Hand-over note, visit to a robot rental firm

The customer rents out flat transport vehicles that move in any direction on four mecanum wheels. Their renters hit pallets and kerbs, overload ramps and never report damage. They want a complete driven mecanum wheel module for the vehicle's corner, built to survive that and to be put right in their own depot. It is a premium product: a failed rental costs them more than a dearer module.

**Duty**
- 50 kg of payload a wheel, plus 8 kg of vehicle.
- 1 m/s, also up a 5 degree ramp. Renters take the ramp at any angle.
- With the power off, the loaded vehicle stays put on that ramp.
- Knocks: 250 N along the floor and 250 N sideways at the tread, on top of the wheel's load.
- 5,000 running hours before the drive is overhauled.
- Dry halls up to 35 °C, with dust and carton scraps. Units are wiped with a damp cloth between rentals.

**Fit**
- The vehicle is set up for 100 mm wheels.
- The module hangs on a 12 mm cross pin through a chassis lug that runs in a 50 mm gap. The pin sits 80 mm above the floor at ride height, and the module swings 5 degrees each way. Buffers on the chassis press down on it above the axle; stops are on the chassis too.
- Room: 180 mm long and 155 mm wide, leads excepted. Nothing may stand higher than the wheel.
- Everything but the wheel stays at least 5 mm off the floor.
- No more than 2.5 kg.

**Electrical**
- 24 V and 92 W continuous for each wheel. The controller is in the vehicle and needs position feedback.

**Depot**
- Staff change a module, or a damaged part of the wheel, with hand tools. Connectors must not fit the wrong socket.

**Volume**
- 200 a year of this hand. The opposite hand will be ordered separately.

## Design

## What the ramp asks of one wheel

One wheel carries 58 kg, or 570 N. On 5 degrees the slope pulls with 570 × sin 5° = 50 N, which is 2.5 N m at a 50 mm radius. I allow 0.6 N m for rolling loss, so the ramp needs 3.1 N m. Accelerating on it at 0.5 m/s² adds 58 × 0.5 × 0.05 = 1.45, making 4.5 N m. Taken diagonally, only two wheels drive and each needs √2 times as much: 4.4 and 6.4 N m.

At 1 m/s straight on, the wheel turns at 191 rpm. Diagonally the two driving wheels turn √2 times as fast, at 270. The 250 N knock puts 12.5 N m on the axle.

## A drive too long to stand in line with the wheel

Motor, gearhead, encoder and brake together measure 109 mm from the mounting face. That settles the layout.

| Choice | Taken | Alternative | Why it loses |
|---|---|---|---|
| Place of the motor | behind the wheel, parallel to the axle | in line with the axle | 39.5 + 109 + 39.5 = 188 mm wide, against 155 |
| Last stage | toothed belt on 81.7 mm centres | one pair of spur gears | for 2.1 to 1 the large gear's radius is 81.7 × 44/65 = 55 mm: it hits the floor |
| Brake | on the motor shaft | on the axle | it must hold 2.5 N m there, against 2.5/52.4 = 0.05 at the motor |
| Rollers | eight, 50 mm long | six | each over 63 mm long, and the wheel some 10 mm wider |
| Frame | welded, then bored | bolted plates | the bearings' alignment would hang on screws that get knocked |

Two side plates, 64 mm apart, carry the wheel. A tube of 52 mm round the motor joins them behind it and shields the drive. Two eyes take the chassis pin. With the arm level, the pin lies 58 mm behind the axle and 30 mm above it.

## Eight rollers that roll as one circle

The rollers stand at 45 degrees, are 22 mm thick at the middle and have a crown of 90 mm radius. Each hands over after 22.5 degrees of wheel turn, at 90 × sin 22.5° × sin 45° = 24.4 mm from its middle. A half-length of 25 mm just covers that.

The tread is TPU of 90 Shore A, 5 mm thick at the middle, moulded on a slim grooved aluminium core. Two needle bearings run on a fixed 4 mm pin. At the handover, with both knocks at once, I estimate up to 740 N on one bearing, 5.55 mm from the pin's support: 740 × 5.55 / 6.3 mm³ = 650 MPa. That calls for hardened bearing steel. Lined bronze washers in the discs take the thrust.

## Ratio, belt and brake

A bought brushless motor gives 73 mNm at 10,000 rpm, and 150 mNm at peak. The planetary gearhead makes 25 to 1 and the pulleys 44/21, together 52.4. With 85 % efficiency the wheel gets 0.073 × 52.4 × 0.85 = 3.25 N m, and 6.7 at peak. The gearhead alone would give half of what the ramp needs.

The AT5 belt is 12 mm wide. The knock loads it with 12.5 / 0.035 = 357 N; the nine teeth in mesh should bear about 380 at rest. Each span is set to 120 N, which puts 234 N on the gearhead shaft. Its front bearing sees 234 × 19.1/8.5 = 526 N, which with C = 2.9 kN lasts about 6,900 hours at 400 rpm.

Above 2 × 120 = 240 N of pull the belt's slack span goes loose, and under the knock it could jump in the small pulley. More tension would wear out the gearhead bearing too soon. So two keepers, sleeves 6 mm thick, stand behind the belt on the rear drive bolts and move with the drive. They leave its back 21 − 3 − 17.6 = 0.4 mm to lift, and its teeth are 1.2 mm high.

The power-off brake gives 0.12 N m, or 6.3 at the wheel: 2.5 times the slope's pull straight on, and 1.8 times diagonally, where two wheels hold the vehicle.

## One screw holds the wheel

The axle runs in two 6003 bearings. One M8 end screw clamps pulley, far inner ring, spacer and hub against a collar. The outer rings slide in their seats, and two inward lips locate the axle with 0.1 mm of float. The bearings therefore keep their own play.

## Pieces and how they are made

At 200 a year I avoid castings. Only the tread, at 1,600 a year, earns a mould.

| Pieces | Material | Process | What it asks of the shape |
|---|---|---|---|
| Side plates | stainless 304, 5 mm | laser cut, seats milled | flat, stock in the seats |
| Tube, eyes, bearing seats | stainless 304 | turned, welded | stock in eyes and seats for boring after welding |
| Axle, spacer | stainless 303 | turned; axle ground | run-outs beside the collar |
| Discs, hub core | aluminium 6061-T6 | turned, milled | tapered notches, cut on a tilt |
| Roller cores | aluminium 6061-T6 | turned | grooves that key the tread |
| Treads | TPU | injection moulded on the core | bore seats that centre the core |
| Roller pins | 100Cr6 | turned, hardened, ground | two ground diameters, coned ends |
| Pulleys | aluminium 6061-T6 | turned, hobbed | separate flanges |
| Belt flanges | galvanised steel | large one spun, small one laser cut | 1 mm sheet |
| End cap | aluminium 6061-T6 | turned, milled | off-centre tail |
| Lead hood | ASA | printed | open mouth to stand on |

Stainless needs no paint that knocks would chip. Bought: gearmotor, brake, belt, bearings, bushes, washers, sleeves, keys, dowels, circlip, screws and plugs.

## Heat and leads in a closed tube

At rated torque the motor loses about 12 W and the brake 3 W. An aluminium end cap covers most of the winding and passes the heat to the tube, with paste in both gaps. I estimate the motor case at 55 K above the room. A thermistor lets the controller limit the current.

Motor and Hall leads leave through a slot in the tube, under the hood. All leads run to the side away from the belt, so none crosses the wheel. They end in four plugs with different numbers of ways.

## Building it, and opening it in the depot

1. Weld the frame in a jig with mandrels through seats and eyes. Then bore the seats, ream the eyes and press in the bushes.
2. Screw the far disc to the hub, lay in the rollers with their pins started, and add the near disc. Press the pins home and lock each with a set screw.
3. Put the wheel between the plates and push the axle through from the near side. Add spacer and far bearing.
4. Slide in the drive, and fit pulleys and belt. A draw screw pulls the drive along slots of 1 mm each way until each span has 120 N; then four bolts, two of them through the belt's keepers, lock it, and the large flange goes on.

To free the wheel, slacken the drive and take off the large flange, belt, end screw, pulley and pulley key. The axle then pushes out to the near side.

## Check against the brief

| Target | Verdict |
|---|---|
| Ramp at 1 m/s, straight | to be tested: 3.25 N m against 3.1 leaves only 5 %, and both rest on assumed losses |
| Ramp at any angle | missed as continuous duty: diagonally it needs 4.4 to 6.4 N m, which the motor gives for seconds only, and 1 m/s would take 270 rpm against the rated 191, on the level too. At 4.4 × 28.3 / 0.85 = 146 W from a motor, plus 23 W lost in it (now 12 W at 76) and the brake's 3, this draws 172 W, beyond the 92 W: may the two driving wheels draw the idle pair's share too, for a larger motor? That gives each 184 W, only 7 % more, so the draw must be measured |
| Holding with power off | met: 6.3 N m against 2.5, or 3.5 with the vehicle diagonal on the ramp |
| Knocks of 250 N | to be tested: the belt's teeth have only 6 % in hand at rest and bear less when turning, so a wider belt has to be worked out, and above 2 × 120 = 240 N of pull its slack span goes loose. The knock's 357 N does that; the keepers then hold the belt in the small pulley, with 0.4 mm to lift against teeth 1.2 mm high. Sideways, I have worked out only the roller pins; discs, plates and eyes must follow |
| 5,000 hours | gearhead bearing about 6,900 by calculation, but 5,000 if the spans are set to 134 N instead of 120; gears and motor to be confirmed by their maker; treads, belt and thrust washers to be tested |
| 35 °C, dust, damp cloth | missed for the hand that wipes it, the rest to be tested: the case may reach 90 °C, and belt, rollers and brake are open. Belt and hot end cap can catch or burn a hand that wipes them: each needs a cover, the cap's vented. The tube takes the cap's heat and may burn too: it must be measured, and guarded if so. The belt's back runs only 0.4 mm from the line of the chassis pin, so its cover must reach round the pin's end, come off to free it and still take a pallet's knock. How far the cap's cover must be vented has to be found by trial. Both covers, a larger motor and a wider belt must share the 15 mm of width and 0.2 kg left, and the heat must be measured with all of them in place |
| 100 mm wheel, pin, lug, swing | met, with bushes for 12 mm and 50 mm between their flanges, if the lug stays within 11.5 mm of the pin's axis on the side of the motor tube and within 15 mm on the side of the wheel. The buffers find only the plates' top edges, 5 mm wide and 50 + 43 = 93 mm up: the buyer must say whether they can bear on those |
| 180 × 155 mm | to be checked once the covers, a larger motor and any wider belt are drawn: 160 × 140 without them |
| Nothing above the wheel | met without the covers: the eyes reach about 97 mm at full droop. The belt's cover must stay under 100 there |
| 5 mm off the floor | met: 7 mm under the plates at every swing, less 0.7 when the tread is squeezed, which leaves 1.3 for its wear |
| 2.5 kg | to be tested on the scales: I budgeted 2.0 kg and now estimate nearer 2.3, before the covers, a larger motor and any wider belt |
| 24 V, 92 W | not shown: 3.7 A × 24 V + 3 W = 92 W leaves the present motor nothing in hand, and its 12 W of loss is an estimate. If it measures higher, the motor must change |
| Position feedback | met by the motor's encoder, which does not see play in gears and belt |
| Depot work | a module: met. The whole wheel: met but for a gauge for the belt's tension, still to be chosen. A single roller: to be tested, because the near disc must come off, and all eight pins, tight in both discs, have to yield to a thin drift |
| Plugs | met: 2, 3, 5 and 6 ways |
| Premium cost | not costed |

The model that follows still lacks both covers and a larger motor. I won't release it until the covers are in, the belt's width is settled, the buyer has answered on buffers and ramp, and the motor suits the answer on the ramp.

design.py (build123d, millimetres) builds the pieces and their assembly, and ends with product, the parts list, where each made piece names the folder of its shop programs. Its other words: bodies: what moves as one, the first standing still; joins: how the copies of a body hold; joints: a tree, each at 0 in the pose drawn; holds_by: the pair that keeps a setting, or hand, or load; lifted: off the floor for this move; flexible: thin and springy; couples: gears, screws, belts and cables; cables: drawn only; order: each copy with the way it comes from, and how far; show: about six seconds of the product at work; hosted: borne by the machine named in part_of; part_of: the larger machine; carries: the load of its use; yearly: how many are made in a year; spec: the ratings, loads, sizes and flows of such a product; drives: what moves each axis; tools: tool points with their payload; unit: two parts of one bought reducer or screw. Part 1 of 2:

FILE: design.py
"""Mecanum wheel drive module: a welded swing arm that carries a 100 mm wheel, its gearmotor and a belt stage."""
from math import acos, asin, atan2, cos, degrees, hypot, pi, radians, sin, sqrt, tan

from build123d import *


EDGE = 0.3  # broken edges
LEAD_IN = 0.5  # chamfer of whatever is pushed in
SLIP = 0.04  # comes off a spigot's diameter
PRESS = 0.03  # interference of the needle bearings, bushes and dowels
M3_CLEAR, M4_CLEAR = 3.4, 4.5

# Wheel
WHEEL_D = 100
AXLE_Z = WHEEL_D / 2
WHEEL_TURN = -10.6  # the top roller, from upright
ROLLERS = 8
ROLLER_SLANT = 45
ROLLER_D, ROLLER_L = 22, 50
ROLLER_ARC = 90  # this crown makes the rolling outline a circle
ROLLER_ORBIT = (WHEEL_D - ROLLER_D) / 2
TREAD_T, TREAD_ROUND = 5, 0.5  # thickness at the middle: the wheel's load squeezes it 0.7 mm, or 14 %
THRUST_BORE, THRUST_D, THRUST_T = 4.1, 11, 0.5  # both washers of a roller's end: hardened steel on the roller, lined bronze in the disc
THRUST_SUNK, THRUST_SEAT_D = 0.3, THRUST_D + 0.1  # each lies in a recess
CORE_D, CORE_NECK_D, CORE_L, CORE_BORE = ROLLER_D - 2 * TREAD_T, 10.5, ROLLER_L - 2 * THRUST_SUNK, 6
CORE_ARC = (CORE_L**2 + (CORE_D - CORE_NECK_D) ** 2) / (4 * (CORE_D - CORE_NECK_D))
CORE_GROOVES, CORE_GROOVE_R, CORE_GROOVE_DEPTH = (-13.5, -4.5, 4.5, 13.5), 1, 0.6  # key the tread
NEEDLE_BORE, NEEDLE_D, NEEDLE_L = 4.03, 8, 8  # drawn cup needle bearing HK 0408, with its running clearance
NEEDLE_SEAT = NEEDLE_L + 0.1  # depth
ROLLER_PLAY = 0.15  # at each end
PIN_D, PIN_L, PIN_CONE = 4, 63, 1  # h6, the raceway of the needles
PIN_PRESS = 0.02  # both ends are tight in the discs, which keeps the pin straight in its bearings
NEAR_PIN_HOLE, FAR_PIN_HOLE = PIN_D - PIN_PRESS, PIN_D + 0.02
PIN_HEAD_D = FAR_PIN_HOLE + PIN_PRESS  # only the pin's last 5 mm grip in the far disc
KNOCK_OUT_D = 2.8
PIN_STEP = PIN_L / 2 - (KNOCK_OUT_D - PIN_D) / 2 - PIN_CONE  # the near cone of the pin seats here
LOCK_D, LOCK_CORE_D, LOCK_L = 2, 1.6, 3  # M2 set screw on the far cone of the pin
LOCK_ORBIT, LOCK_SIDE = 38, 21
LOCK_TIP = (PIN_L / 2 + PIN_HEAD_D / 2 - PIN_CONE) * sin(radians(ROLLER_SLANT))
LOCK_TAP, LOCK_DRILL = 0.8, 1.6  # past the tip of the screw
RELIEF_D, RELIEF_DEPTH, RELIEF_TURN, RELIEF_SIDE = 3, 0.6, 30, 23  # blunts the lip where a pin hole leaves the rim

DISC_D, DISC_IN, DISC_OUT, DISC_ROUND = 94, 14.5, 28, 4
DISH_D, DISH_FLOOR, DISH_ROUND = 67, 19, 3
THRUST_FLOOR = CORE_L / 2 + 2 * THRUST_T + ROLLER_PLAY
NOTCH_FLOOR = THRUST_FLOOR - THRUST_SUNK
NOTCH_D, NOTCH_TAPER, NOTCH_DEPTH, NOTCH_ROUND = 16, 15, 18, 1

HUB_D, HUB_FLANGE_T, HUB_WAIST_D, HUB_SPIGOT_D = 42, 7.5, 26, 25
HUB_CIRCLE, HUB_SCREWS, HUB_SCREW_L = 34, 4, 12  # M4
DOWEL_D, DOWEL_L, DOWEL_HOLE = 4, 10, 4.03  # clocks each disc

# Axle on two bearings 6003, with keys DIN 6885 A and a circlip DIN 471.
# One screw clamps pulley, far inner ring, spacer and hub against the axle's collar; without it the axle pushes out to the near side and frees the wheel.
AXLE_D, AXLE_NEAR, AXLE_FAR = 17, 44.5, 56.5  # j5 in the far bearing
NEAR_JOURNAL_D, PULLEY_SEAT_D, HUB_BORE = AXLE_D + 0.01, AXLE_D - 0.01, AXLE_D + 0.02  # k5 in the near bearing; the far one slides over the pulley's seat
AXLE_RELIEF_D, AXLE_RELIEF_W = 16.6, 1.3  # run-out for grinding on both sides of the collar
AXLE_SCREW_D, AXLE_SCREW_L, AXLE_TAP = 8, 16, 17  # M8, tightened to 12 N m
AXLE_BORE, AXLE_BORE_L = 6.8, 65  # its tap drill goes on, to lighten the axle
AXLE_WASHER_BORE, AXLE_WASHER_D, AXLE_WASHER_T = 8.4, 23, 4  # DIN 6340, thick enough to bridge the pulley's bore
BEARING_D, BEARING_W, BEARING_RING_D, BEARING_SHIELD_D = 35, 10, 22.8, 30.6
SEAT_BORE = BEARING_D + 0.01  # H7: the outer rings slide, so the bearings keep their play
BEARING_OUT = 39.5
BEARING_IN = BEARING_OUT - BEARING_W
SEAT_FLOOR = BEARING_IN - 0.05  # the spacer is faced to leave 0.1 of end float between the two lips
SPACER_D, SPACER_BORE, SPACER_L = 21, 17.1, BEARING_IN - DISH_FLOOR  # the axle's collar is as large
KEY_W, KEY_SUNK, KEYWAY_TOP = 5, 3, AXLE_D / 2 + 2.3
HUB_KEY_L, PULLEY_KEY_L = 25, 12
CLIP_GROOVE_D, CLIP_GROOVE_W, CLIP_T, CLIP_TURN = 16.2, 1.1, 1, -38

# Belt AT5, 12 wide, 330 long
BELT_PITCH, BELT_TEETH, BELT_W = 5, 66, 12
BELT_BACK, BELT_CORD = 1.5, 0.61  # thickness of the back; the cord lies this far above the land
BELT_TOOTH_H, BELT_TOOTH_ROOT, BELT_TOOTH_TIP = 1.2, 3.6, 2.5
BELT_IN = 43.1
LARGE_TEETH, SMALL_TEETH = 44, 21
LARGE_R, SMALL_R = (BELT_PITCH * teeth / (2 * pi) for teeth in (LARGE_TEETH, SMALL_TEETH))
GAP_W, GAP_DEPTH = 3.8, 1.25  # the AT5 groove
TIP_ROUND = 0.6  # of the pulleys' teeth: clears the radius at the root of the AT5 belt's teeth
HOB_MODULE, FLANK_ANGLE = 1.5, 20  # its flanks are involutes of a stock hob
LARGE_BOSS, LARGE_W = 1.5, 15
LARGE_HUB_D, LARGE_RIM_BORE, LARGE_WEB, LARGE_SPIGOT_D = 27, 51, 3, 53
FLANGE_T = 1
LARGE_L = LARGE_BOSS + LARGE_W + FLANGE_T
FLANGE_D, FLANGE_FLAT_D, FLANGE_FLARE = 77, 71, 10
FLANGE_BORE, FLANGE_CIRCLE, FLANGE_SCREWS, FLANGE_SCREW_L = 53.2, 59, 4, 6  # M3
FLANGE_TAP, FLANGE_DRILL = 6.5, 8  # depths
PULLEY_KEY_AT = BEARING_OUT + LARGE_L / 2
CLIP_GROOVE_AT = -BEARING_OUT - CLIP_GROOVE_W
AXLE_RELIEFS = (-BEARING_IN - AXLE_RELIEF_W, -DISH_FLOOR)
SMALL_IN, SMALL_W, SMALL_BORE = 43, 14, 10.02
SMALL_FLANGE_D, SMALL_FLANGE_BORE = 35, 10.2  # the drive bolts and their washers pass outside flange and belt


def belt_length(centres):
    lean = asin((LARGE_R - SMALL_R) / centres)
    return 2 * centres * cos(lean) + pi * (LARGE_R + SMALL_R) + 2 * lean * (LARGE_R - SMALL_R)


CENTRES = 80
for _ in range(12):
    CENTRES += (BELT_TEETH * BELT_PITCH - belt_length(CENTRES)) / 2
BELT_LEAN = degrees(asin((LARGE_R - SMALL_R) / CENTRES))
BELT_SPAN = CENTRES * cos(radians(BELT_LEAN))

# Swing arm; places in the plates are measured from the axle
PLATE_T, PLATE_IN = 5, 32
PLATE_OUT = PLATE_IN + PLATE_T
PLATE_R, NOSE_R = 43, 26.5
ARM_TILT = degrees(asin((AXLE_Z - NOSE_R) / CENTRES))
DRIVE_AT = (-CENTRES * cos(radians(ARM_TILT)), NOSE_R - AXLE_Z)
KNEE_AT = (-43, 24.3)
EYE_AT, EYE_D, EYE_BORE, EYE_L = (-64.5, 12), 22, 14, 12  # the length takes in the bush's flange
EYE_COLLAR_D = 22.8  # stops on the inner face of the plate
HORN_H = 0.8  # the plate's tip above the eye
HORN_AT_EYE, HORN_AT_TUBE, TOE_BACK = 190, 93, 9
PLATE_HOLE_D, PLATE_HOLES = 6, [(-47, -13), (-43.5, -36.5), (3.5, -34.5), (25.5, 7.5)]
BUSH_BORE, BUSH_FLANGE_D, BUSH_FLANGE_T = 12, 20, 1  # wrapped flanged bush 12 x 14 x 12, for the chassis' 12 mm pin; its lug lies between the two flanges
BUSH_ROUND, EYE_MOUTH = 1, 1.2  # ISO 3547: the largest radius under the bush's flange, and the eye's chamfer that clears it
RIDE, SWING = round(ARM_TILT), 5
WELD_BEVEL = 1  # round eye and tube, on the outer face of the near plate
SEAT_D, SEAT_CHAMFER = 40, 0.8
SEAT_COLLAR_D, SEAT_LIP_D, SEAT_LIP_T = 42, 31, 1
TUBE_D, TUBE_BORE = 52, 49
TUBE_L = PLATE_IN + PLATE_OUT
TUBE_FOOT_L = 1  # the tube flares to the far plate's nose, where it is welded
POCKET_D, POCKET_DEPTH, TUBE_SPIGOT_L = 51, 2, 1.5
TUBE_DOWEL_D, TUBE_DOWEL_L, TUBE_DOWEL_OUT, TUBE_DOWEL_SEAT, TUBE_DOWEL_HOLE = 2, 6, 1.4, 1.98, 2.03  # in the near plate's cradle: sets the fork's width and clocks the tube
TUBE_DOWEL_TURN, TUBE_DOWEL_AT, TUBE_DOWEL_DEPTH = 5, 2, 6  # from +x, from the plate's inner face, and the depth of its hole
WINDOW_D, WINDOW_CIRCLE, WINDOW_TURNS = 16, 62, (45, 84, 123, 162, 201, 240, 320)  # lighten the far plate
RECESS_DEPTH = 3  # the near plate has them as blind recesses in its inner face
LEAD_TURN = -26  # where the leads leave, from upright
SLOT_W, SLOT_L, SLOT_ROUND = 12, 25.5, 3
TENSION = 1  # the drive slides this far each way; the belt's stretch and all tolerances take 0.55 of it
DRAW_SCREW_L, DRAW_SCREW_AT, DRAW_TAP = 10, 7, 7.5  # M4 through the tube's nose: draws the drive out until a span has 120 N
DRAW_SPOT_D, DRAW_SPOT_DEPTH = 8, 0.3  # the seat of its head

# Bought drive; its heights run from the gearhead's mounting face toward the brake
DRIVE_FACE = PLATE_IN + POCKET_DEPTH
GEARHEAD_D, GEARHEAD_L, PILOT_D, PILOT_L = 42, 24, 28, 7.5
GEARHEAD_CORNER_D, GEARHEAD_FLANGE_T = 47, 11  # a square front flange with turned corners
PILOT_SLOT_W = PILOT_D + 0.1
GEARHEAD_CIRCLE, GEARHEAD_SCREWS, GEARHEAD_SCREW_L, GEARHEAD_TAP = 42, 4, 10, 9  # M3
DRIVE_WASHER_BORE, DRIVE_WASHER_D, DRIVE_WASHER_T = 3.2, 6, 0.5  # ISO 7092, bridges the slot
KEEPER_L = 20  # sleeves as thick as the washers, on the two bolts behind the small pulley: 0.4 from the belt's back, so that its teeth cannot climb out
GEAR_MODULE, SUN_TEETH, PLANET_TEETH, PLANETS = 0.35, 18, 27, 3  # both stages
RING_TEETH = SUN_TEETH + 2 * PLANET_TEETH
STAGE_RATIO = 1 + RING_TEETH / SUN_TEETH
PLANET_ORBIT = GEAR_MODULE * (SUN_TEETH + PLANET_TEETH) / 2
GEAR_W, GEAR_GAP, CARRIER_D, CARRIER_T, PLANET_PIN_D = 5, 0.1, 22, 2.5, 3
OUTPUT_CARRIER_AT = 7.5
OUTPUT_PLANETS_AT = OUTPUT_CARRIER_AT + CARRIER_T + GEAR_GAP
INPUT_CARRIER_AT = OUTPUT_PLANETS_AT + GEAR_W + GEAR_GAP
INPUT_PLANETS_AT = INPUT_CARRIER_AT + CARRIER_T + GEAR_GAP
OUTPUT_D, OUTPUT_L, OUTPUT_JOURNAL_D = 10, 14.5, 12
OUTPUT_BEARING_D, OUTPUT_BEARING_W, OUTPUT_BEARING_GAP = 24, 6, 2.5  # 6901, C 2.9 kN, C0 1.46 kN: the belt's 234 N put 530 N on the front one, for 6,900 h at 1 m/s
OUTPUT_SHOULDER = DRIVE_FACE - (SMALL_IN - FLANGE_T)
OUTPUT_KEY_W, OUTPUT_KEY_L, OUTPUT_KEY_SUNK, OUTPUT_KEYWAY_TOP = 3, 10, 1.8, OUTPUT_D / 2 + 1.4
OUTPUT_KEY_AT = DRIVE_FACE - SMALL_IN - SMALL_W / 2
END_WASHER_D, END_WASHER_T, END_SCREW_L = 16, 1.5, 10  # M4
MOTOR_D, MOTOR_L, MOTOR_WALL, SHAFT_D = 32, 57, 1, 5  # with its encoder
MOTOR_BEARING_D, MOTOR_BEARING_W, MAGNET_D, WINDING_D = 16, 5, 16, 25
ENCODER_D, ENCODER_L, ENCODER_END_T = 30, 11, 4
MOTOR_END = GEARHEAD_L + MOTOR_L
ENCODER_AT = MOTOR_END - ENCODER_L
OUTLET_W, OUTLET_TOP, OUTLET_FROM, OUTLET_TO = 9, 19, 45, 62
BRAKE_D, BRAKE_L, BRAKE_FLANGE_T, BRAKE_BORE, BRAKE_WEB = 29, 16.5, 3.3, 15, 2.5
BRAKE_WINDOW_W, BRAKE_WINDOW_L, BRAKE_WINDOW_TURN = 5, 2, 26
BRAKE_OUTLET_TURN = 60  # from the first window to the one that the leads leave by
BRAKE_CIRCLE, BRAKE_SCREWS, BRAKE_SCREW_L = 10.5, 3, 6  # M2
COIL_BORE, COIL_D, COIL_L = 18, 26, 9
AIR_GAP, ARMATURE_D, ARMATURE_T = 0.15, 28.5, 2
BRAKE_DISC_T, BRAKE_HUB_D, BRAKE_HUB_L, BRAKE_HUB_TURN, BRAKE_HUB_SCREW_L = 3, 11, 6, -15, 3
RIVET_CIRCLE, RIVET_HOLE_D = 20, 4
ARMATURE_AT = MOTOR_END + BRAKE_L + AIR_GAP
BRAKE_DISC_AT = ARMATURE_AT + ARMATURE_T
SHAFT_END = BRAKE_DISC_AT + BRAKE_DISC_T + BRAKE_HUB_L
BRAKE_SCREW_AT = SHAFT_END - BRAKE_HUB_L / 2
SHAFT_FLAT = 2.2  # from the axis, under the brake hub's set screw
MOTOR_TORQUE, MOTOR_PEAK = 0.073, 0.15  # N m
EFFICIENCY = 0.85  # of gearhead and belt together
RATIO = STAGE_RATIO**2 * LARGE_TEETH / SMALL_TEETH
WHEEL_TORQUE, WHEEL_PEAK = (round(torque * RATIO * EFFICIENCY, 2) for torque in (MOTOR_TORQUE, MOTOR_PEAK))
PAYLOAD, WHEEL_LOAD = 50, 570  # kg a wheel; newtons with its share of the vehicle
SKID_FORCE = 250  # proof load in newtons along the floor, and as much along the axle: twice what the brake holds

# End cap and lead hood
CAP_D, CAP_L, CAP_OUT = 46.5, 18, 42
CAP_BORE, CAP_MOUTH_D = MOTOR_D + SLIP, 30.2
CAP_TAIL_D, CAP_TAIL_L, CAP_TAIL_DROP = 43.5, 20, 2.5  # off centre, square to the drive's slide, so that it stays 0.25 from the tube
CAP_STEP = CAP_L - (CAP_OUT + DRIVE_FACE - ENCODER_AT)  # seats on the end of the motor case
CAP_SLOT_W, CAP_END_T = 10, 2
CAP_SCREW_AT = CAP_STEP - MOTOR_BEARING_W / 2  # on the motor's solid end shield
CAP_SCREW_L, CAP_SCREW_TURNS = 6, (120, 240)  # M4 set screws
HOOD_W, HOOD_L, HOOD_TOP, HOOD_ROUND, HOOD_BACK_ROUND = 14.5, 13.5, 30.5, 4, 4
HOOD_WALL, HOOD_PLAY, HOOD_ROOM_W, HOOD_FOOT_T = 1, 0.2, 9, 2
HOOD_MOUTH = CAP_OUT - CAP_L - HOOD_PLAY
HOOD_NECK_L = HOOD_MOUTH - (PLATE_OUT - SLOT_L) - HOOD_PLAY

# Leads and their plugs (ways, pitch, height, length, place on the floor)
PHASE_D, HALL_D, RIBBON_D, BRAKE_LEAD_D, SLEEVE_D = 2.2, 1.1, 1.27, 1.4, 3.4
PLUG_Y = -150
HALL_PLUG, PHASE_PLUG = (5, 2.5, 5, 8, -120), (3, 4.2, 6, 20, -103)
ENCODER_PLUG, BRAKE_PLUG = (6, RIBBON_D, 6, 11, -87), (2, 3, 5, 14, -75)

BASE = (Align.CENTER, Align.CENTER, Align.MIN)
TOP = (Align.CENTER, Align.CENTER, Align.MAX)


def polar(radius, angle, centre=(0, 0)):
    return (centre[0] + radius * cos(radians(angle)), centre[1] + radius * sin(radians(angle)))


def half_section(points):
    """The sketch that a round piece is revolved from: (radius, height) corners."""
    with BuildSketch(Plane.XZ, mode=Mode.PRIVATE) as section:
        Polygon(*points, align=None)
    return section.sketch


def sleeve_section(bore, outside, start, end, inner_edge=0, outer_edge=0):
    """The section of a plain ring with chamfered ends."""
    r, R, a, b = bore / 2, outside / 2, inner_edge, outer_edge
    corners = [(r, start + a), (r + a, start), (R - b, start), (R, start + b), (R, end - b), (R - b, end), (r + a, end), (r, end - a)]
    return half_section(list(dict.fromkeys(corners)))


# Swing arm

def plate_outline(round_nose, stock=0):
    """A side plate with the seats of eye and bearing; the near one ends in a cradle for the tube. stock is left in the seats."""
    under = 270 + ARM_TILT - degrees(asin((PLATE_R - NOSE_R) / CENTRES))
    over = degrees(atan2(KNEE_AT[1], KNEE_AT[0]) - acos(PLATE_R / hypot(*KNEE_AT)))
    heel, toe = polar(PLATE_R, under), polar(NOSE_R, under, DRIVE_AT)
    horn = polar(NOSE_R if round_nose else TUBE_D / 2, HORN_AT_TUBE, DRIVE_AT)
    with BuildSketch(mode=Mode.PRIVATE) as outline:
        with BuildLine():
            ThreePointArc(heel, (PLATE_R, 0), polar(PLATE_R, over))
            Polyline(polar(PLATE_R, over), KNEE_AT, (EYE_AT[0], EYE_AT[1] + EYE_D / 2 + HORN_H), EYE_AT, polar(EYE_D / 2, HORN_AT_EYE, EYE_AT), horn)
            if round_nose:
                ThreePointArc(horn, polar(NOSE_R, 180, DRIVE_AT), toe)
                Line(toe, heel)
            else:
                Polyline(horn, DRIVE_AT, polar(TOE_BACK, under + 90, toe), heel)
        make_face()
        with Locations(EYE_AT):
            Circle(EYE_D / 2 - stock, mode=Mode.SUBTRACT)
        if not round_nose:
            with Locations(DRIVE_AT):
                Circle(TUBE_D / 2 - stock, mode=Mode.SUBTRACT)
        Circle(SEAT_D / 2 - stock, mode=Mode.SUBTRACT)
        with Locations(*PLATE_HOLES):
            Circle(PLATE_HOLE_D / 2, mode=Mode.SUBTRACT)
    return outline.sketch


def gearhead_screws():
    return [polar(GEARHEAD_CIRCLE / 2, ARM_TILT + 360 / GEARHEAD_SCREWS * (k + 0.5), DRIVE_AT) for k in range(GEARHEAD_SCREWS)]


def windows():
    return [polar(WINDOW_CIRCLE / 2, turn) for turn in WINDOW_TURNS]


def tube_dowel_plane():
    """On the near plate's cradle, its z toward the tube's axis."""
    return Pos(*polar(TUBE_D / 2, TUBE_DOWEL_TURN, DRIVE_AT), TUBE_DOWEL_AT) * Rot(0, 0, TUBE_DOWEL_TURN) * Rot(0, -90, 0)


def on_tube(turn, height):
    """On the outside of the tube, turned from the product's +x; its z points outward."""
    return Rot(0, 0, turn + LEAD_TURN) * Pos(TUBE_D / 2, 0, height) * Rot(0, 90, 0)


def draw_screw_plane():
    return on_tube(180 + ARM_TILT, DRAW_SCREW_AT - POCKET_DEPTH)


def tube_dowel_hole():
    return on_tube(TUBE_DOWEL_TURN, 2 * PLATE_IN + TUBE_DOWEL_AT)


def make_near_plate():
    with BuildPart() as plate:
        extrude(plate_outline(round_nose=False), PLATE_T, dir=(0, 0, 1))
        for centre, d in ((EYE_AT, EYE_D), (DRIVE_AT, TUBE_D)):
            with Locations((*centre, PLATE_T)):
                Cone(d / 2 - WELD_BEVEL, d / 2 + WELD_BEVEL, 2 * WELD_BEVEL, align=TOP, mode=Mode.SUBTRACT)
        with Locations(*windows()):
            Cylinder(WINDOW_D / 2, RECESS_DEPTH, align=BASE, mode=Mode.SUBTRACT)
        with Locations(tube_dowel_plane()):
            Hole(TUBE_DOWEL_SEAT / 2, TUBE_DOWEL_DEPTH)
    return plate.part


def make_far_plate():
    with BuildPart() as plate:
        extrude(plate_outline(round_nose=True), PLATE_T, dir=(0, 0, 1))
        with Locations(*windows()):
            Hole(WINDOW_D / 2)
        # The pocket centres the tube, and its floor carries the gearhead
        with Locations((*DRIVE_AT, PLATE_T)):
            Hole(POCKET_D / 2, POCKET_DEPTH)
        # Slots for the gearhead's pilot and screws, along the belt
        with BuildSketch():
            with Locations(DRIVE_AT):
                SlotCenterToCenter(2 * TENSION, PILOT_SLOT_W, rotation=ARM_TILT)
            with Locations(*gearhead_screws()):
                SlotCenterToCenter(2 * TENSION, M3_CLEAR, rotation=ARM_TILT)
        extrude(amount=PLATE_T, mode=Mode.SUBTRACT)
    return plate.part


def make_motor_tube():
    """Joins the two plates and shields the drive."""
    bore, outside, spigot = TUBE_BORE / 2, TUBE_D / 2, (POCKET_D - SLIP) / 2
    with BuildPart() as tube:
        revolve(half_section([(bore, -TUBE_SPIGOT_L), (spigot - EDGE, -TUBE_SPIGOT_L), (spigot, EDGE - TUBE_SPIGOT_L), (spigot, 0), (NOSE_R, 0), (NOSE_R, EDGE), (outside, TUBE_FOOT_L),
                              (outside, TUBE_L), (bore + EDGE, TUBE_L), (bore, TUBE_L - EDGE)]))
        with Locations(draw_screw_plane()):
            CounterBoreHole(M4_CLEAR / 2, DRAW_SPOT_D / 2, DRAW_SPOT_DEPTH, PLATE_T)
        with Locations(tube_dowel_hole()):
            Hole(TUBE_DOWEL_HOLE / 2, PLATE_T)
        # The leads slide in along this slot
        with BuildSketch(Plane.XZ):
            with Locations((0, TUBE_L)):
                RectangleRounded(SLOT_W, 2 * SLOT_L, SLOT_ROUND)
        extrude(amount=-TUBE_D, mode=Mode.SUBTRACT)
    return tube.part


def make_pivot_eye():
    """z = 0 is the running face of the bush's flange."""
    bore, outside, collar, shoulder = EYE_BORE / 2, (EYE_D - SLIP) / 2, EYE_COLLAR_D / 2, EYE_L - PLATE_T
    with BuildPart() as eye:
        revolve(half_section([(bore + EYE_MOUTH, BUSH_FLANGE_T), (collar - EDGE, BUSH_FLANGE_T), (collar, BUSH_FLANGE_T + EDGE), (collar, shoulder), (outside, shoulder), (outside, EYE_L - EDGE),
                              (outside - EDGE, EYE_L), (bore + EDGE, EYE_L), (bore, EYE_L - EDGE), (bore, BUSH_FLANGE_T + EYE_MOUTH)]))
    return eye.part


def make_bearing_seat():
    """Its collar lies on the inner face of the plate; the lip bears on the outer ring only."""
    bore, outside, collar = SEAT_BORE / 2, (SEAT_D - SLIP) / 2, SEAT_COLLAR_D / 2
    mouth, floor = BEARING_OUT - PLATE_IN, SEAT_FLOOR - PLATE_IN
    with BuildPart() as seat:
        revolve(half_section([(SEAT_LIP_D / 2, floor - SEAT_LIP_T), (collar, floor - SEAT_LIP_T), (collar, 0), (outside, 0), (outside, mouth - SEAT_CHAMFER),
                              (outside - SEAT_CHAMFER, mouth), (bore + LEAD_IN, mouth), (bore, mouth - LEAD_IN), (bore, floor), (SEAT_LIP_D / 2, floor)]))
    return seat.part


def make_pivot_bush():
    with BuildPart() as bush:
        revolve(sleeve_section(BUSH_BORE, EYE_BORE + PRESS, 0, EYE_L, EDGE, EDGE))
        revolve(sleeve_section(BUSH_BORE + 2 * EDGE, BUSH_FLANGE_D, 0, BUSH_FLANGE_T))
        fillet(bush.edges().filter_by(GeomType.CIRCLE).filter_by_position(Axis.Z, BUSH_FLANGE_T, BUSH_FLANGE_T).sort_by(SortBy.RADIUS)[0], BUSH_ROUND)
        Box(0.15, BUSH_FLANGE_D, EYE_L, align=(Align.CENTER, Align.MIN, Align.MIN), mode=Mode.SUBTRACT)
    return bush.part


# Wheel

def crown(diameter, arc, along):
    """The radius of a barrel at a distance from its middle."""
    return diameter / 2 - arc + sqrt(arc**2 - along**2)


def roller_planes():
    """One plane for each roller of a disc: at the roller's middle, its z along the pin toward the disc."""
    first = Plane((0, ROLLER_ORBIT, 0), x_dir=(0, 1, 0), z_dir=(sin(radians(ROLLER_SLANT)), 0, cos(radians(ROLLER_SLANT))))
    return [Rot(0, 0, 360 / ROLLERS * k) * first.location for k in range(ROLLERS)]


def lock_planes():
    """One plane for each set screw of the far disc: at the screw's tip, its z toward the key."""
    first = Plane((LOCK_TIP, LOCK_ORBIT, LOCK_SIDE), x_dir=(0, 1, 0), z_dir=(1, 0, 0))
    return [Rot(0, 0, 360 / ROLLERS * k) * first.location for k in range(ROLLERS)]


def relief_planes():
    """One plane for each relief of the far disc: on the rim, its z pointing outward."""
    first = Plane((0, DISC_D / 2, RELIEF_SIDE), x_dir=(1, 0, 0), z_dir=(0, 1, 0))
    return [Rot(0, 0, 360 / ROLLERS * k - RELIEF_TURN) * first.location for k in range(ROLLERS)]


def hub_screws():
    return [polar(HUB_CIRCLE / 2, 360 / HUB_SCREWS * (k + 0.5)) for k in range(HUB_SCREWS)]


def make_notch():
    """The room for one roller's end, along its pin."""
    with BuildPart(mode=Mode.PRIVATE) as notch:
        with Locations((0, 0, NOTCH_FLOOR)):
            Cone(NOTCH_D / 2 + NOTCH_DEPTH * tan(radians(NOTCH_TAPER)), NOTCH_D / 2, NOTCH_DEPTH, align=TOP)
        fillet(notch.edges().filter_by(GeomType.CIRCLE).sort_by(Axis.Z)[-1], NOTCH_ROUND)
        # The thrust washer's recess, and the lead-in of the pin hole
        with Locations((0, 0, THRUST_FLOOR)):
            Cylinder(THRUST_SEAT_D / 2, THRUST_SUNK, align=TOP)
            Cone(PIN_D / 2 + EDGE, PIN_D / 2 - EDGE, 2 * EDGE, align=BASE)
    return notch.part


def make_disc():
    """What both discs share; z runs outward from the middle of the wheel."""
    bore, rim = HUB_SPIGOT_D / 2, DISC_D / 2
    with BuildPart(mode=Mode.PRIVATE) as disc:
        with BuildSketch(Plane.XZ) as section:
            Polygon((bore + LEAD_IN, DISC_IN), (rim, DISC_IN), (rim, DISC_OUT), (DISH_D / 2, DISC_OUT), (DISH_D / 2, DISH_FLOOR), (bore, DISH_FLOOR), (bore, DISC_IN + LEAD_IN), align=None)
            fillet(section.vertices().sort_by_distance((rim, DISC_OUT))[0], DISC_ROUND)
            fillet(section.vertices().sort_by_distance((DISH_D / 2, DISH_FLOOR))[0], DISH_ROUND)
        revolve()
        with Locations(*roller_planes()):
            add(make_notch(), mode=Mode.SUBTRACT)
        with Locations(*hub_screws()):
            Hole(M4_CLEAR / 2, DISC_OUT)
        with Locations((0, HUB_CIRCLE / 2)):
            Hole(DOWEL_HOLE / 2, DISC_OUT)
    return disc.part


def make_near_disc():
    with BuildPart() as disc:
        add(make_disc())
        # Each pin stops on a step; a drift through the small hole drives it out
        with Locations(*roller_planes()):
            Cylinder(NEAR_PIN_HOLE / 2, PIN_STEP, align=BASE, mode=Mode.SUBTRACT)
            Cylinder(KNOCK_OUT_D / 2, PIN_L, align=BASE, mode=Mode.SUBTRACT)
    return disc.part


def make_far_disc():
    with BuildPart() as disc:
        add(make_disc())
        # The pins go in from this side, and a set screw closes each one in
        with Locations(*roller_planes()):
            Cylinder(FAR_PIN_HOLE / 2, PIN_L, align=BASE, mode=Mode.SUBTRACT)
        with Locations(*[plane * Pos(0, 0, -LOCK_TAP) for plane in lock_planes()]):
            Cylinder(LOCK_D / 2, DISH_FLOOR, align=BASE, mode=Mode.SUBTRACT)
        with Locations(*[plane * Pos(0, 0, -LOCK_DRILL) for plane in lock_planes()]):
            Cylinder(LOCK_CORE_D / 2, LOCK_DRILL, align=BASE, mode=Mode.SUBTRACT)
        with Locations(*relief_planes()):
            Hole(RELIEF_D / 2, RELIEF_DEPTH)
    return disc.part


def make_hub_core():
    bore, spigot, flange, inner = HUB_BORE / 2, (HUB_SPIGOT_D - SLIP) / 2, HUB_D / 2, DISC_IN - HUB_FLANGE_T
    end = [(HUB_WAIST_D / 2, inner), (flange, inner), (flange, DISC_IN - EDGE), (flange - EDGE, DISC_IN), (spigot, DISC_IN), (spigot, DISH_FLOOR - LEAD_IN),
           (spigot - LEAD_IN, DISH_FLOOR), (bore + LEAD_IN, DISH_FLOOR), (bore, DISH_FLOOR - LEAD_IN)]
    with BuildPart() as hub:
        revolve(half_section(end + [(r, -z) for r, z in reversed(end)]))
        with Locations(*hub_screws()):
            Hole(4 / 2, DISH_FLOOR)
        with Locations((0, HUB_CIRCLE / 2)):
            Hole((DOWEL_D - PRESS) / 2, DISH_FLOOR)
        Box(KEY_W, KEYWAY_TOP, 2 * DISH_FLOOR, align=(Align.CENTER, Align.MIN, Align.CENTER), mode=Mode.SUBTRACT)
    return hub.part


def core_grooves():
    """(radius, height) of each groove's centre."""
    return [(crown(CORE_D, CORE_ARC, at) - CORE_GROOVE_DEPTH + CORE_GROOVE_R, at) for at in CORE_GROOVES]


def barrel_section(diameter, arc, length):
    """Half of a solid barrel, out from its axis."""
    end, half = crown(diameter, arc, length / 2), length / 2
    with BuildSketch(mode=Mode.PRIVATE) as section:
        with BuildLine():
            ThreePointArc((end, -half), (diameter / 2, 0), (end, half))
            Polyline((end, half), (0, half), (0, -half), (end, -half))
        make_face()
    return section.sketch


def core_section():
    with BuildSketch(mode=Mode.PRIVATE) as section:
        add(barrel_section(CORE_D, CORE_ARC, CORE_L))
        with Locations(*core_grooves()):
            Circle(CORE_GROOVE_R, mode=Mode.SUBTRACT)
    return section.sketch


def make_roller_core():
    """Slim, for a thick tread, and grooved to key it"""
    seat, end = (NEEDLE_D - PRESS) / 2, CORE_L / 2
    bore = [(0, end), (seat + EDGE, end), (seat, end - EDGE), (seat, end - NEEDLE_SEAT), (CORE_BORE / 2, end - NEEDLE_SEAT)]
    with BuildPart() as core:
        with BuildSketch(Plane.XZ):
            add(core_section())
        revolve()
        revolve(half_section(bore + [(r, -z) for r, z in reversed(bore)]), mode=Mode.SUBTRACT)
    return core.part


def make_roller_tread():
    """Polyurethane of 90 Shore A, moulded onto the core; each end has a recess for the roller's steel washer."""
    with BuildPart() as tread:
        with BuildSketch(Plane.XZ) as section:
            add(barrel_section(ROLLER_D, ROLLER_ARC, ROLLER_L))
            fillet(section.vertices().group_by(Axis.X)[-1], TREAD_ROUND)
            add(core_section(), mode=Mode.SUBTRACT)
            with GridLocations(0, ROLLER_L, 1, 2):
                Rectangle(THRUST_D, 2 * THRUST_SUNK, mode=Mode.SUBTRACT)
        revolve()
    return tread.part


def make_roller_pin():
    """Hardened and ground: the needles run on it. Its head, on -z, lies in the far disc"""
    body, head, end = PIN_D / 2, PIN_HEAD_D / 2, PIN_L / 2
    with BuildPart() as pin:
        revolve(half_section([(0, end), (body - PIN_CONE, end), (body, end - PIN_CONE), (body, -THRUST_FLOOR), (head, -THRUST_FLOOR), (head, PIN_CONE - end), (head - PIN_CONE, -end), (0, -end)]))
    return pin.part


def make_axle():
    """z runs from the middle of the wheel toward the pulley."""
    near, collar, shaft, seat = NEAR_JOURNAL_D / 2, SPACER_D / 2, AXLE_D / 2, PULLEY_SEAT_D / 2
    with BuildPart() as axle:
        revolve(half_section([(0, -AXLE_NEAR), (near - LEAD_IN, -AXLE_NEAR), (near, LEAD_IN - AXLE_NEAR), (near, -BEARING_IN), (collar, -BEARING_IN), (collar, -DISH_FLOOR), (shaft, -DISH_FLOOR),
                              (shaft, BEARING_OUT), (seat, BEARING_OUT), (seat, AXLE_FAR - LEAD_IN), (seat - LEAD_IN, AXLE_FAR), (0, AXLE_FAR)]))
        with Locations((0, 0, AXLE_FAR)):
            CounterSinkHole(AXLE_SCREW_D / 2, AXLE_SCREW_D / 2 + LEAD_IN, AXLE_TAP, counter_sink_angle=60)
            Hole(AXLE_BORE / 2, AXLE_BORE_L)
        revolve(sleeve_section(CLIP_GROOVE_D, SPACER_D, CLIP_GROOVE_AT, CLIP_GROOVE_AT + CLIP_GROOVE_W), mode=Mode.SUBTRACT)
        for start in AXLE_RELIEFS:
            revolve(sleeve_section(AXLE_RELIEF_D, SPACER_D, start, start + AXLE_RELIEF_W), mode=Mode.SUBTRACT)
        with BuildSketch(Plane.XZ.offset(KEY_SUNK - AXLE_D / 2)):
            SlotOverall(HUB_KEY_L, KEY_W, rotation=90)
            with Locations((0, PULLEY_KEY_AT)):
                SlotOverall(PULLEY_KEY_L, KEY_W, rotation=90)
        extrude(amount=-KEY_W, mode=Mode.SUBTRACT)
    return axle.part


def make_axle_spacer():
    with BuildPart() as spacer:
        revolve(sleeve_section(SPACER_BORE, SPACER_D, 0, SPACER_L, EDGE, EDGE))
    return spacer.part


# Belt stage

def pulley_diameter(teeth):
    return BELT_PITCH * teeth / pi - 2 * BELT_CORD


def gap_angle(teeth, radius):
    """Half of what a gap spans at this radius, in radians."""
    rim, base = pulley_diameter(teeth) / 2, HOB_MODULE * teeth / 2 * cos(radians(FLANK_ANGLE))
    here, top = (acos(min(base / r, 1)) for r in (radius, rim))
    return GAP_W / (2 * rim) + tan(here) - here - tan(top) + top


def tooth_gap(teeth):
    """One hobbed gap, on +x."""
    root = pulley_diameter(teeth) / 2 - GAP_DEPTH
    rim = root + GAP_DEPTH + EDGE

    def flank(radius, side):
        return polar(radius, side * degrees(gap_angle(teeth, radius)))

    with BuildSketch(mode=Mode.PRIVATE) as gap:
        with BuildLine():
            for side in (1, -1):
                ThreePointArc(flank(root, side), flank((root + rim) / 2, side), flank(rim, side))
            ThreePointArc(flank(root, -1), (root, 0), flank(root, 1))
            Line(flank(rim, -1), flank(rim, 1))
        make_face()
    return gap.sketch


def toothed_outline(teeth):
    """A pulley's outline, with a gap on +x."""
    with BuildSketch(mode=Mode.PRIVATE) as outline:
        Circle(pulley_diameter(teeth) / 2)
        with PolarLocations(0, teeth):
            add(tooth_gap(teeth), mode=Mode.SUBTRACT)
        fillet(outline.vertices().group_by(SortBy.DISTANCE)[-1], TIP_ROUND)
    return outline.sketch


def flange_screws():
    return [polar(FLANGE_CIRCLE / 2, 360 / FLANGE_SCREWS * (k + 0.5)) for k in range(FLANGE_SCREWS)]


def make_large_pulley():
    """Its boss bears on the inner ring of the far bearing."""
    bore, face = HUB_BORE / 2, LARGE_BOSS + LARGE_W
    with BuildPart() as pulley:
        extrude(toothed_outline(LARGE_TEETH).moved(Pos(0, 0, LARGE_BOSS)), LARGE_W, dir=(0, 0, 1))
        Cylinder(SPACER_D / 2, LARGE_BOSS, align=BASE)
        with Locations((0, 0, face)):
            Cylinder(LARGE_SPIGOT_D / 2, FLANGE_T, align=BASE)
        revolve(sleeve_section(LARGE_HUB_D, LARGE_RIM_BORE, LARGE_BOSS + LARGE_WEB, LARGE_L), mode=Mode.SUBTRACT)
        revolve(half_section([(0, 0), (bore + LEAD_IN, 0), (bore, LEAD_IN), (bore, LARGE_L), (0, LARGE_L)]), mode=Mode.SUBTRACT)
        Box(KEY_W, KEYWAY_TOP, LARGE_L, align=(Align.CENTER, Align.MIN, Align.MIN), mode=Mode.SUBTRACT)
        with Locations(*[(*at, face) for at in flange_screws()]):
            Hole(3 / 2, FLANGE_TAP)
            Hole(2.5 / 2, FLANGE_DRILL)
    return pulley.part


def make_large_flange():
    """Flared away from the belt."""
    flat, rim, slope = FLANGE_FLAT_D / 2, FLANGE_D / 2, radians(FLANGE_FLARE)
    rise = (rim - flat) * tan(slope)
    with BuildPart() as flange:
        revolve(half_section([(FLANGE_BORE / 2, 0), (flat, 0), (rim, rise), (rim - FLANGE_T * sin(slope), rise + FLANGE_T * cos(slope)),
                              (flat - FLANGE_T * tan(slope / 2), FLANGE_T), (FLANGE_BORE / 2, FLANGE_T)]))
        with Locations(*flange_screws()):
            Hole(M3_CLEAR / 2, 2 * FLANGE_T)
    return flange.part


def make_small_pulley():
    bore = SMALL_BORE / 2
    with BuildPart() as pulley:
        extrude(toothed_outline(SMALL_TEETH), SMALL_W, dir=(0, 0, 1))
        revolve(half_section([(0, 0), (bore + LEAD_IN, 0), (bore, LEAD_IN), (bore, SMALL_W), (0, SMALL_W)]), mode=Mode.SUBTRACT)
        Box(OUTPUT_KEY_W, OUTPUT_KEYWAY_TOP, SMALL_W, align=(Align.CENTER, Align.MIN, Align.MIN), mode=Mode.SUBTRACT)
    return pulley.part


def make_small_flange():
    """Guides the belt's inner edge; the large flange guides the outer one"""
    with BuildPart() as flange:
        Cylinder(SMALL_FLANGE_D / 2, FLANGE_T, align=BASE)
        Hole(SMALL_FLANGE_BORE / 2)
    return flange.part


# The belt lies round the large pulley at its origin and the small one on -x; lengths along it start where it leaves the top of the large one.
BELT_START = 90 + BELT_LEAN
FIRST_TOOTH = radians(90 - WHEEL_TURN - ARM_TILT - BELT_START) * LARGE_R % BELT_PITCH
SMALL_TURN = 180 - ARM_TILT - BELT_START - degrees((FIRST_TOOTH - BELT_SPAN) % BELT_PITCH / SMALL_R)


def on_belt(length):
    """The point of the cord at this length, turned so that its x points outward."""
    small, wrap = (-CENTRES, 0), radians(180 - 2 * BELT_LEAN) * SMALL_R
    if length < BELT_SPAN:
        angle, at = BELT_START, polar(length, BELT_START + 90, polar(LARGE_R, BELT_START))
    elif length < BELT_SPAN + wrap:
        angle = BELT_START + degrees((length - BELT_SPAN) / SMALL_R)
        at = polar(SMALL_R, angle, small)
    elif length < 2 * BELT_SPAN + wrap:
        angle, at = -BELT_START, polar(length - BELT_SPAN - wrap, 90 - BELT_START, polar(SMALL_R, -BELT_START, small))
    else:
        angle = -BELT_START + degrees((length - 2 * BELT_SPAN - wrap) / LARGE_R)
        at = polar(LARGE_R, angle)
    return Location((*at, 0), (0, 0, angle))


def belt_loop(offset):
    small, R, r = (-CENTRES, 0), LARGE_R + offset, SMALL_R + offset
    with BuildSketch(mode=Mode.PRIVATE) as loop:
        with BuildLine():
            ThreePointArc(polar(R, -BELT_START), (R, 0), polar(R, BELT_START))
            Line(polar(R, BELT_START), polar(r, BELT_START, small))
            ThreePointArc(polar(r, BELT_START, small), polar(r, 180, small), polar(r, -BELT_START, small))
            Line(polar(r, -BELT_START, small), polar(R, -BELT_START))
        make_face()
    return loop.sketch


def make_belt():
    tip, root = -BELT_CORD - BELT_TOOTH_H, -BELT_CORD
    with BuildPart() as belt:
        with BuildSketch():
            add(belt_loop(BELT_BACK - BELT_CORD))
            add(belt_loop(-BELT_CORD), mode=Mode.SUBTRACT)
            with Locations(*[on_belt(FIRST_TOOTH + BELT_PITCH * k) for k in range(BELT_TEETH)]):
                Polygon((tip, -BELT_TOOTH_TIP / 2), (root, -BELT_TOOTH_ROOT / 2), (0, 0), (root, BELT_TOOTH_ROOT / 2), (tip, BELT_TOOTH_TIP / 2), align=None)
        extrude(amount=BELT_W)
    return belt.part


# End cap and hood

def cap_tail_centre():
    return polar(CAP_TAIL_DROP, 270 + ARM_TILT + LEAD_TURN)


def make_end_cap():
    """The motor's heat sink: its tail covers the winding and passes the heat to the tube, with paste in both gaps. The leads leave by the slot."""
    bore, mouth, outside = CAP_BORE / 2, CAP_MOUTH_D / 2, CAP_D / 2
    with BuildPart() as cap:
        Cylinder(outside, CAP_L, align=BASE)
        with Locations(cap_tail_centre()):
            Cylinder(CAP_TAIL_D / 2, CAP_TAIL_L, align=TOP)
        revolve(half_section([(0, -CAP_TAIL_L), (bore + LEAD_IN, -CAP_TAIL_L), (bore, LEAD_IN - CAP_TAIL_L), (bore, CAP_STEP), (mouth, CAP_STEP), (mouth, CAP_L), (0, CAP_L)]), mode=Mode.SUBTRACT)
        with BuildSketch(Plane.XZ):
            with Locations((0, -CAP_TAIL_L)):
                RectangleRounded(CAP_SLOT_W, 2 * (CAP_TAIL_L + CAP_L - CAP_END_T), SLOT_ROUND)
        extrude(amount=-CAP_D, mode=Mode.SUBTRACT)
        with Locations(*[Rot(0, 0, turn) * Pos(0, 0, CAP_SCREW_AT) * Rot(-90, 0, 0) for turn in CAP_SCREW_TURNS]):
            Cylinder(4 / 2, CAP_D, align=BASE, mode=Mode.SUBTRACT)
    return cap.part


def make_lead_hood():
    """Slides into the tube's slot and turns the leads along the tube; z = 0 is its mouth, and the tube's axis is z."""
    outside, inside = TUBE_D / 2 + HOOD_PLAY, TUBE_BORE / 2 - HOOD_PLAY
    low = (Align.CENTER, Align.MIN)
    with BuildPart() as hood:
        with BuildSketch(Plane.YZ) as side:
            Polygon((0, 0), (0, -HOOD_L), (HOOD_TOP, -HOOD_L), (HOOD_TOP, 0), align=None)
            fillet(side.vertices().sort_by_distance((HOOD_TOP, -HOOD_L))[0], HOOD_BACK_ROUND)
        extrude(amount=HOOD_W / 2, both=True)
        with BuildSketch():
            RectangleRounded(HOOD_W, HOOD_TOP, HOOD_ROUND, align=low)
            Circle(inside - HOOD_FOOT_T, mode=Mode.SUBTRACT)
        extrude(amount=-HOOD_L, mode=Mode.INTERSECT)
        # A groove for the tube's wall runs round the neck
        with BuildPart(mode=Mode.SUBTRACT):
            revolve(sleeve_section(2 * inside, 2 * outside, -HOOD_L, 0))
            with BuildSketch(Plane.XZ):
                RectangleRounded(SLOT_W - 2 * HOOD_PLAY, 2 * HOOD_NECK_L, SLOT_ROUND)
            extrude(amount=-HOOD_TOP, mode=Mode.SUBTRACT)
        with BuildSketch():
            RectangleRounded(HOOD_ROOM_W, HOOD_TOP - HOOD_WALL, HOOD_WALL, align=low)
        extrude(amount=HOOD_WALL - HOOD_NECK_L, mode=Mode.SUBTRACT)
    return hood.part



def make_ring(bore, outside, start, length, edge=0):
    with BuildPart() as ring:
        revolve(sleeve_section(bore, outside, start, start + length, 0, edge))
    return ring.part


def gear_diameter(teeth):
    return GEAR_MODULE * teeth - GEAR_GAP


def make_gearhead_case():
    """Its flange is ordered to suit: the bolts lie outside the belt, and the flat on -x is tapped for the draw screw."""
    ring, seat, back = GEAR_MODULE * RING_TEETH / 2, OUTPUT_BEARING_D / 2, INPUT_PLANETS_AT + GEAR_W + GEAR_GAP
    with BuildPart() as case:
        with BuildSketch():
            Rectangle(GEARHEAD_D, GEARHEAD_D)
            Circle(GEARHEAD_CORNER_D / 2, mode=Mode.INTERSECT)
        extrude(amount=GEARHEAD_FLANGE_T)
        with Locations((0, 0, GEARHEAD_FLANGE_T)):
            Cylinder(GEARHEAD_D / 2 - LEAD_IN, GEARHEAD_L - GEARHEAD_FLANGE_T, align=BASE)
        Cylinder(PILOT_D / 2, PILOT_L, align=TOP)
        chamfer(case.edges().sort_by(Axis.Z)[0], LEAD_IN)
        revolve(half_section([(0, -PILOT_L), (seat, -PILOT_L), (seat, OUTPUT_CARRIER_AT), (ring, OUTPUT_CARRIER_AT), (ring, back), (SHAFT_D, back), (SHAFT_D, GEARHEAD_L), (0, GEARHEAD_L)]), mode=Mode.SUBTRACT)
        with PolarLocations(GEARHEAD_CIRCLE / 2, GEARHEAD_SCREWS, 180 / GEARHEAD_SCREWS):
            Cylinder(3 / 2, GEARHEAD_TAP, align=BASE, mode=Mode.SUBTRACT)
        with Locations(Pos(-GEARHEAD_D / 2, 0, DRAW_SCREW_AT) * Rot(0, -90, 0)):
            Hole(4 / 2, DRAW_TAP)
    return case.part


def make_carrier(height):
    with BuildPart(mode=Mode.PRIVATE) as carrier:
        with Locations((0, 0, height)):
            Cylinder(CARRIER_D / 2, CARRIER_T, align=BASE)
            with PolarLocations(PLANET_ORBIT, PLANETS):
                Cylinder(PLANET_PIN_D / 2, CARRIER_T + GEAR_W, align=BASE)
    return carrier.part


def make_gearhead_output():
    journal, shaft, tip = (OUTPUT_JOURNAL_D - SLIP) / 2, OUTPUT_D / 2, OUTPUT_SHOULDER - OUTPUT_L
    collar = 2 * OUTPUT_BEARING_W + OUTPUT_BEARING_GAP + GEAR_GAP - PILOT_L
    with BuildPart() as output:
        add(make_carrier(OUTPUT_CARRIER_AT))
        revolve(half_section([(0, tip + END_SCREW_L), (4 / 2, tip + END_SCREW_L), (4 / 2, tip), (shaft - LEAD_IN, tip), (shaft, tip + LEAD_IN), (shaft, OUTPUT_SHOULDER), (journal, OUTPUT_SHOULDER),
                              (journal, collar), (journal + 1, collar), (journal + 1, OUTPUT_CARRIER_AT), (0, OUTPUT_CARRIER_AT)]))
        with BuildSketch(Plane.XZ.offset(OUTPUT_KEY_SUNK - shaft)):
            with Locations((0, OUTPUT_KEY_AT)):
                SlotOverall(OUTPUT_KEY_L, OUTPUT_KEY_W, rotation=90)
        extrude(amount=-OUTPUT_KEY_W, mode=Mode.SUBTRACT)
    return output.part


def make_input_carrier():
    """Carries the sun of the second stage."""
    with BuildPart() as carrier:
        add(make_carrier(INPUT_CARRIER_AT))
        with Locations((0, 0, OUTPUT_PLANETS_AT)):
            Cylinder(gear_diameter(SUN_TEETH) / 2, GEAR_W + GEAR_GAP, align=BASE)
    return carrier.part


def make_planet():
    with BuildPart() as planet:
        Cylinder(gear_diameter(PLANET_TEETH) / 2, GEAR_W, align=BASE)
        Hole((PLANET_PIN_D + SLIP) / 2)
    return planet.part


def make_motor_case():
    outside, seat, wall = MOTOR_D / 2, MOTOR_BEARING_D / 2, MOTOR_D / 2 - MOTOR_WALL
    front, rear = GEARHEAD_L + MOTOR_BEARING_W, ENCODER_AT - MOTOR_BEARING_W
    with BuildPart() as case:
        revolve(half_section([(seat, GEARHEAD_L), (outside, GEARHEAD_L), (outside, ENCODER_AT), (seat, ENCODER_AT), (seat, rear), (wall, rear), (wall, front), (seat, front)]))
        # The outlet of the phase and Hall leads
        with BuildSketch(Plane.XY.offset(OUTLET_FROM)):
            Rectangle(OUTLET_W, OUTLET_TOP, align=(Align.CENTER, Align.MIN))
            Circle(wall, mode=Mode.SUBTRACT)
        extrude(amount=OUTLET_TO - OUTLET_FROM)
    return case.part


def make_motor_rotor():
    """Shaft with its flat, four-pole magnet, and the sun of the first stage."""
    shaft, magnet, sun = (SHAFT_D - SLIP) / 2, MAGNET_D / 2, gear_diameter(SUN_TEETH) / 2
    front, rear = GEARHEAD_L + MOTOR_BEARING_W + GEAR_GAP, ENCODER_AT - MOTOR_BEARING_W - GEAR_GAP
    with BuildPart() as rotor:
        revolve(half_section([(0, INPUT_PLANETS_AT), (sun, INPUT_PLANETS_AT), (sun, INPUT_PLANETS_AT + GEAR_W), (shaft, INPUT_PLANETS_AT + GEAR_W), (shaft, front), (shaft + 1, front),
                              (shaft + 1, front + 2), (magnet, front + 2), (magnet, rear - 4), (shaft + 1, rear - 4), (shaft + 1, rear), (shaft, rear), (shaft, SHAFT_END), (0, SHAFT_END)]))
        with Locations((0, SHAFT_FLAT, SHAFT_END)):
            Box(SHAFT_D, SHAFT_D, BRAKE_HUB_L, align=(Align.CENTER, Align.MIN, Align.MAX), mode=Mode.SUBTRACT)
    return rotor.part

def make_encoder_case():
    """Its end wall is the brake's adapter."""
    outside, wall, inner = ENCODER_D / 2, ENCODER_D / 2 - 2, MOTOR_END - ENCODER_END_T
    with BuildPart() as case:
        revolve(half_section([(wall, ENCODER_AT), (outside, ENCODER_AT), (outside, MOTOR_END), (SHAFT_D / 2 + 0.5, MOTOR_END), (SHAFT_D / 2 + 0.5, inner), (wall, inner)]))
        with PolarLocations(BRAKE_CIRCLE / 2, BRAKE_SCREWS):
            Hole(2 / 2, MOTOR_END)
    return case.part


def make_brake_magnet():
    """Its permanent magnet holds the armature, and current in the coil lets it go; drawn let go"""
    window = MOTOR_END + BRAKE_FLANGE_T
    end = MOTOR_END + BRAKE_L
    with BuildPart() as magnet:
        revolve(sleeve_section(SHAFT_D + 1, BRAKE_D, MOTOR_END, window, 0, EDGE))
        revolve(sleeve_section(BRAKE_BORE, BRAKE_D, window, end, 0, EDGE))
        with Locations((0, 0, MOTOR_END + BRAKE_WEB)):
            Cylinder(BRAKE_BORE / 2, BRAKE_L, align=BASE, mode=Mode.SUBTRACT)
        revolve(sleeve_section(COIL_BORE, COIL_D, end - COIL_L - 1, end), mode=Mode.SUBTRACT)
        with BuildSketch(Plane.XY.offset(window)):
            with PolarLocations(BRAKE_D / 2, BRAKE_SCREWS, 90):
                Rectangle(BRAKE_WINDOW_W, BRAKE_WINDOW_W)
            with PolarLocations(BRAKE_D / 2, 1, 90 + BRAKE_OUTLET_TURN):
                Rectangle(BRAKE_WINDOW_W, BRAKE_WINDOW_W)
        extrude(amount=BRAKE_WINDOW_L, mode=Mode.SUBTRACT)
        with PolarLocations(BRAKE_CIRCLE / 2, BRAKE_SCREWS):
            Hole(2.4 / 2, end)
    return magnet.part


def make_brake_hub():
    shoulder = BRAKE_DISC_AT + BRAKE_DISC_T
    with BuildPart() as hub:
        revolve(sleeve_section(SHAFT_D, BRAKE_D, BRAKE_DISC_AT, shoulder, 0, EDGE))
        revolve(sleeve_section(SHAFT_D, BRAKE_HUB_D, BRAKE_DISC_AT, SHAFT_END, 0, LEAD_IN))
        with PolarLocations(RIVET_CIRCLE / 2, 3, 40):
            Hole(RIVET_HOLE_D / 2, SHAFT_END)
        with Locations(Pos(0, 0, BRAKE_SCREW_AT) * Rot(-90, 0, 0)):
            Cylinder(3 / 2, BRAKE_HUB_D, align=BASE, mode=Mode.SUBTRACT)
    return hub.part


# Standard parts

def make_bearing_outer():
    """Outer ring of the 6003, with both shields."""
    with BuildPart() as ring:
        revolve(sleeve_section(BEARING_SHIELD_D, BEARING_D, 0, BEARING_W, 0, EDGE))
        revolve(sleeve_section(BEARING_RING_D + 0.4, BEARING_SHIELD_D, 0.4, BEARING_W - 0.4))
    return ring.part


def make_bearing_inner():
    with BuildPart() as ring:
        revolve(sleeve_section(AXLE_D, BEARING_RING_D, 0, BEARING_W, EDGE, 0))
    return ring.part


def make_circlip():
    """DIN 471, 17 x 1, with its lugs on +y."""
    with BuildPart() as clip:
        with BuildSketch():
            with Locations((0, -0.6)):
                Circle(CLIP_GROOVE_D / 2 + 1.7)
            with PolarLocations(10, 2, 68, 88):
                Circle(2.1)
            Circle(CLIP_GROOVE_D / 2, mode=Mode.SUBTRACT)
            Rectangle(3.4, AXLE_D, align=(Align.CENTER, Align.MIN), mode=Mode.SUBTRACT)
            with PolarLocations(10.2, 2, 68, 88):
                Circle(1.7 / 2, mode=Mode.SUBTRACT)
        extrude(amount=CLIP_T)
    return clip.part


def make_key(width, length):
    """DIN 6885 A; it lies along z with its foot on y = 0."""
    with BuildPart() as key:
        with BuildSketch(Plane.XZ):
            SlotOverall(length, width, rotation=90)
        extrude(amount=-width)
    return key.part


def make_socket_screw(size, length, head_d, head_h, key, button=False):
    with BuildPart() as screw:
        Cylinder(head_d / 2, head_h, align=BASE)
        fillet(screw.edges().sort_by(Axis.Z)[-1], head_h * (0.8 if button else 0.1))
        Cylinder(size / 2, length, align=TOP)
        with BuildSketch(Plane.XY.offset(head_h)):
            RegularPolygon(key / 2, 6, major_radius=False)
        extrude(amount=-0.55 * head_h, mode=Mode.SUBTRACT)
    return screw.part


def make_set_screw(size, length):
    with BuildPart() as screw:
        Cylinder(size / 2, length, align=TOP)
        chamfer(screw.edges().sort_by(Axis.Z)[0], 0.12 * size)
        with BuildSketch():
            RegularPolygon(size / 4, 6, major_radius=False)
        extrude(amount=-0.4 * length, mode=Mode.SUBTRACT)
    return screw.part


def make_dowel(diameter, length):
    with BuildPart() as dowel:
        Cylinder(diameter / 2, length, align=BASE)
        chamfer(dowel.edges().filter_by(GeomType.CIRCLE), EDGE)
    return dowel.part


def make_plug(ways, pitch, height, length, _):
    """A keyed plug; the leads come in at y = 0"""
    with BuildPart() as plug:
        Box(ways * pitch + 2, length, height, align=(Align.CENTER, Align.MAX, Align.MIN))
        with Locations((0, -length, height)):
            Box(2, length / 2, 1, align=(Align.CENTER, Align.MIN, Align.MIN))
        with Locations((0, -length, height / 2)), GridLocations(pitch, 0, ways, 1):
            Box(0.6 * pitch, length, 0.6 * pitch, mode=Mode.SUBTRACT)
    return plug.part


# Places

def facing_near(y):
    """z toward the brake side, y up."""
    return Pos(0, y, 0) * Rot(90, 0, 0)


def facing_far(y):
    """z toward the belt side, y up."""
    return Pos(0, y, 0) * Rot(0, 0, 180) * Rot(90, 0, 0)


AXLE = Pos(0, 0, AXLE_Z)
WHEEL = AXLE * Rot(0, WHEEL_TURN, 0)
NEAR_DISC, FAR_DISC = WHEEL * facing_near(0), WHEEL * facing_far(0)
EYE = AXLE * Pos(EYE_AT[0], 0, EYE_AT[1])
DRIVE = AXLE * Pos(DRIVE_AT[0], 0, DRIVE_AT[1])
SMALL = DRIVE * Rot(0, SMALL_TURN, 0)
ROLLER_PLACES = [NEAR_DISC * plane for plane in roller_planes()]


def in_drive(turn):
    return DRIVE * Rot(0, turn, 0) * facing_near(DRIVE_FACE)


GEARHEAD, OUTPUT, MOTOR = in_drive(-ARM_TILT), in_drive(SMALL_TURN), in_drive(LEAD_TURN)
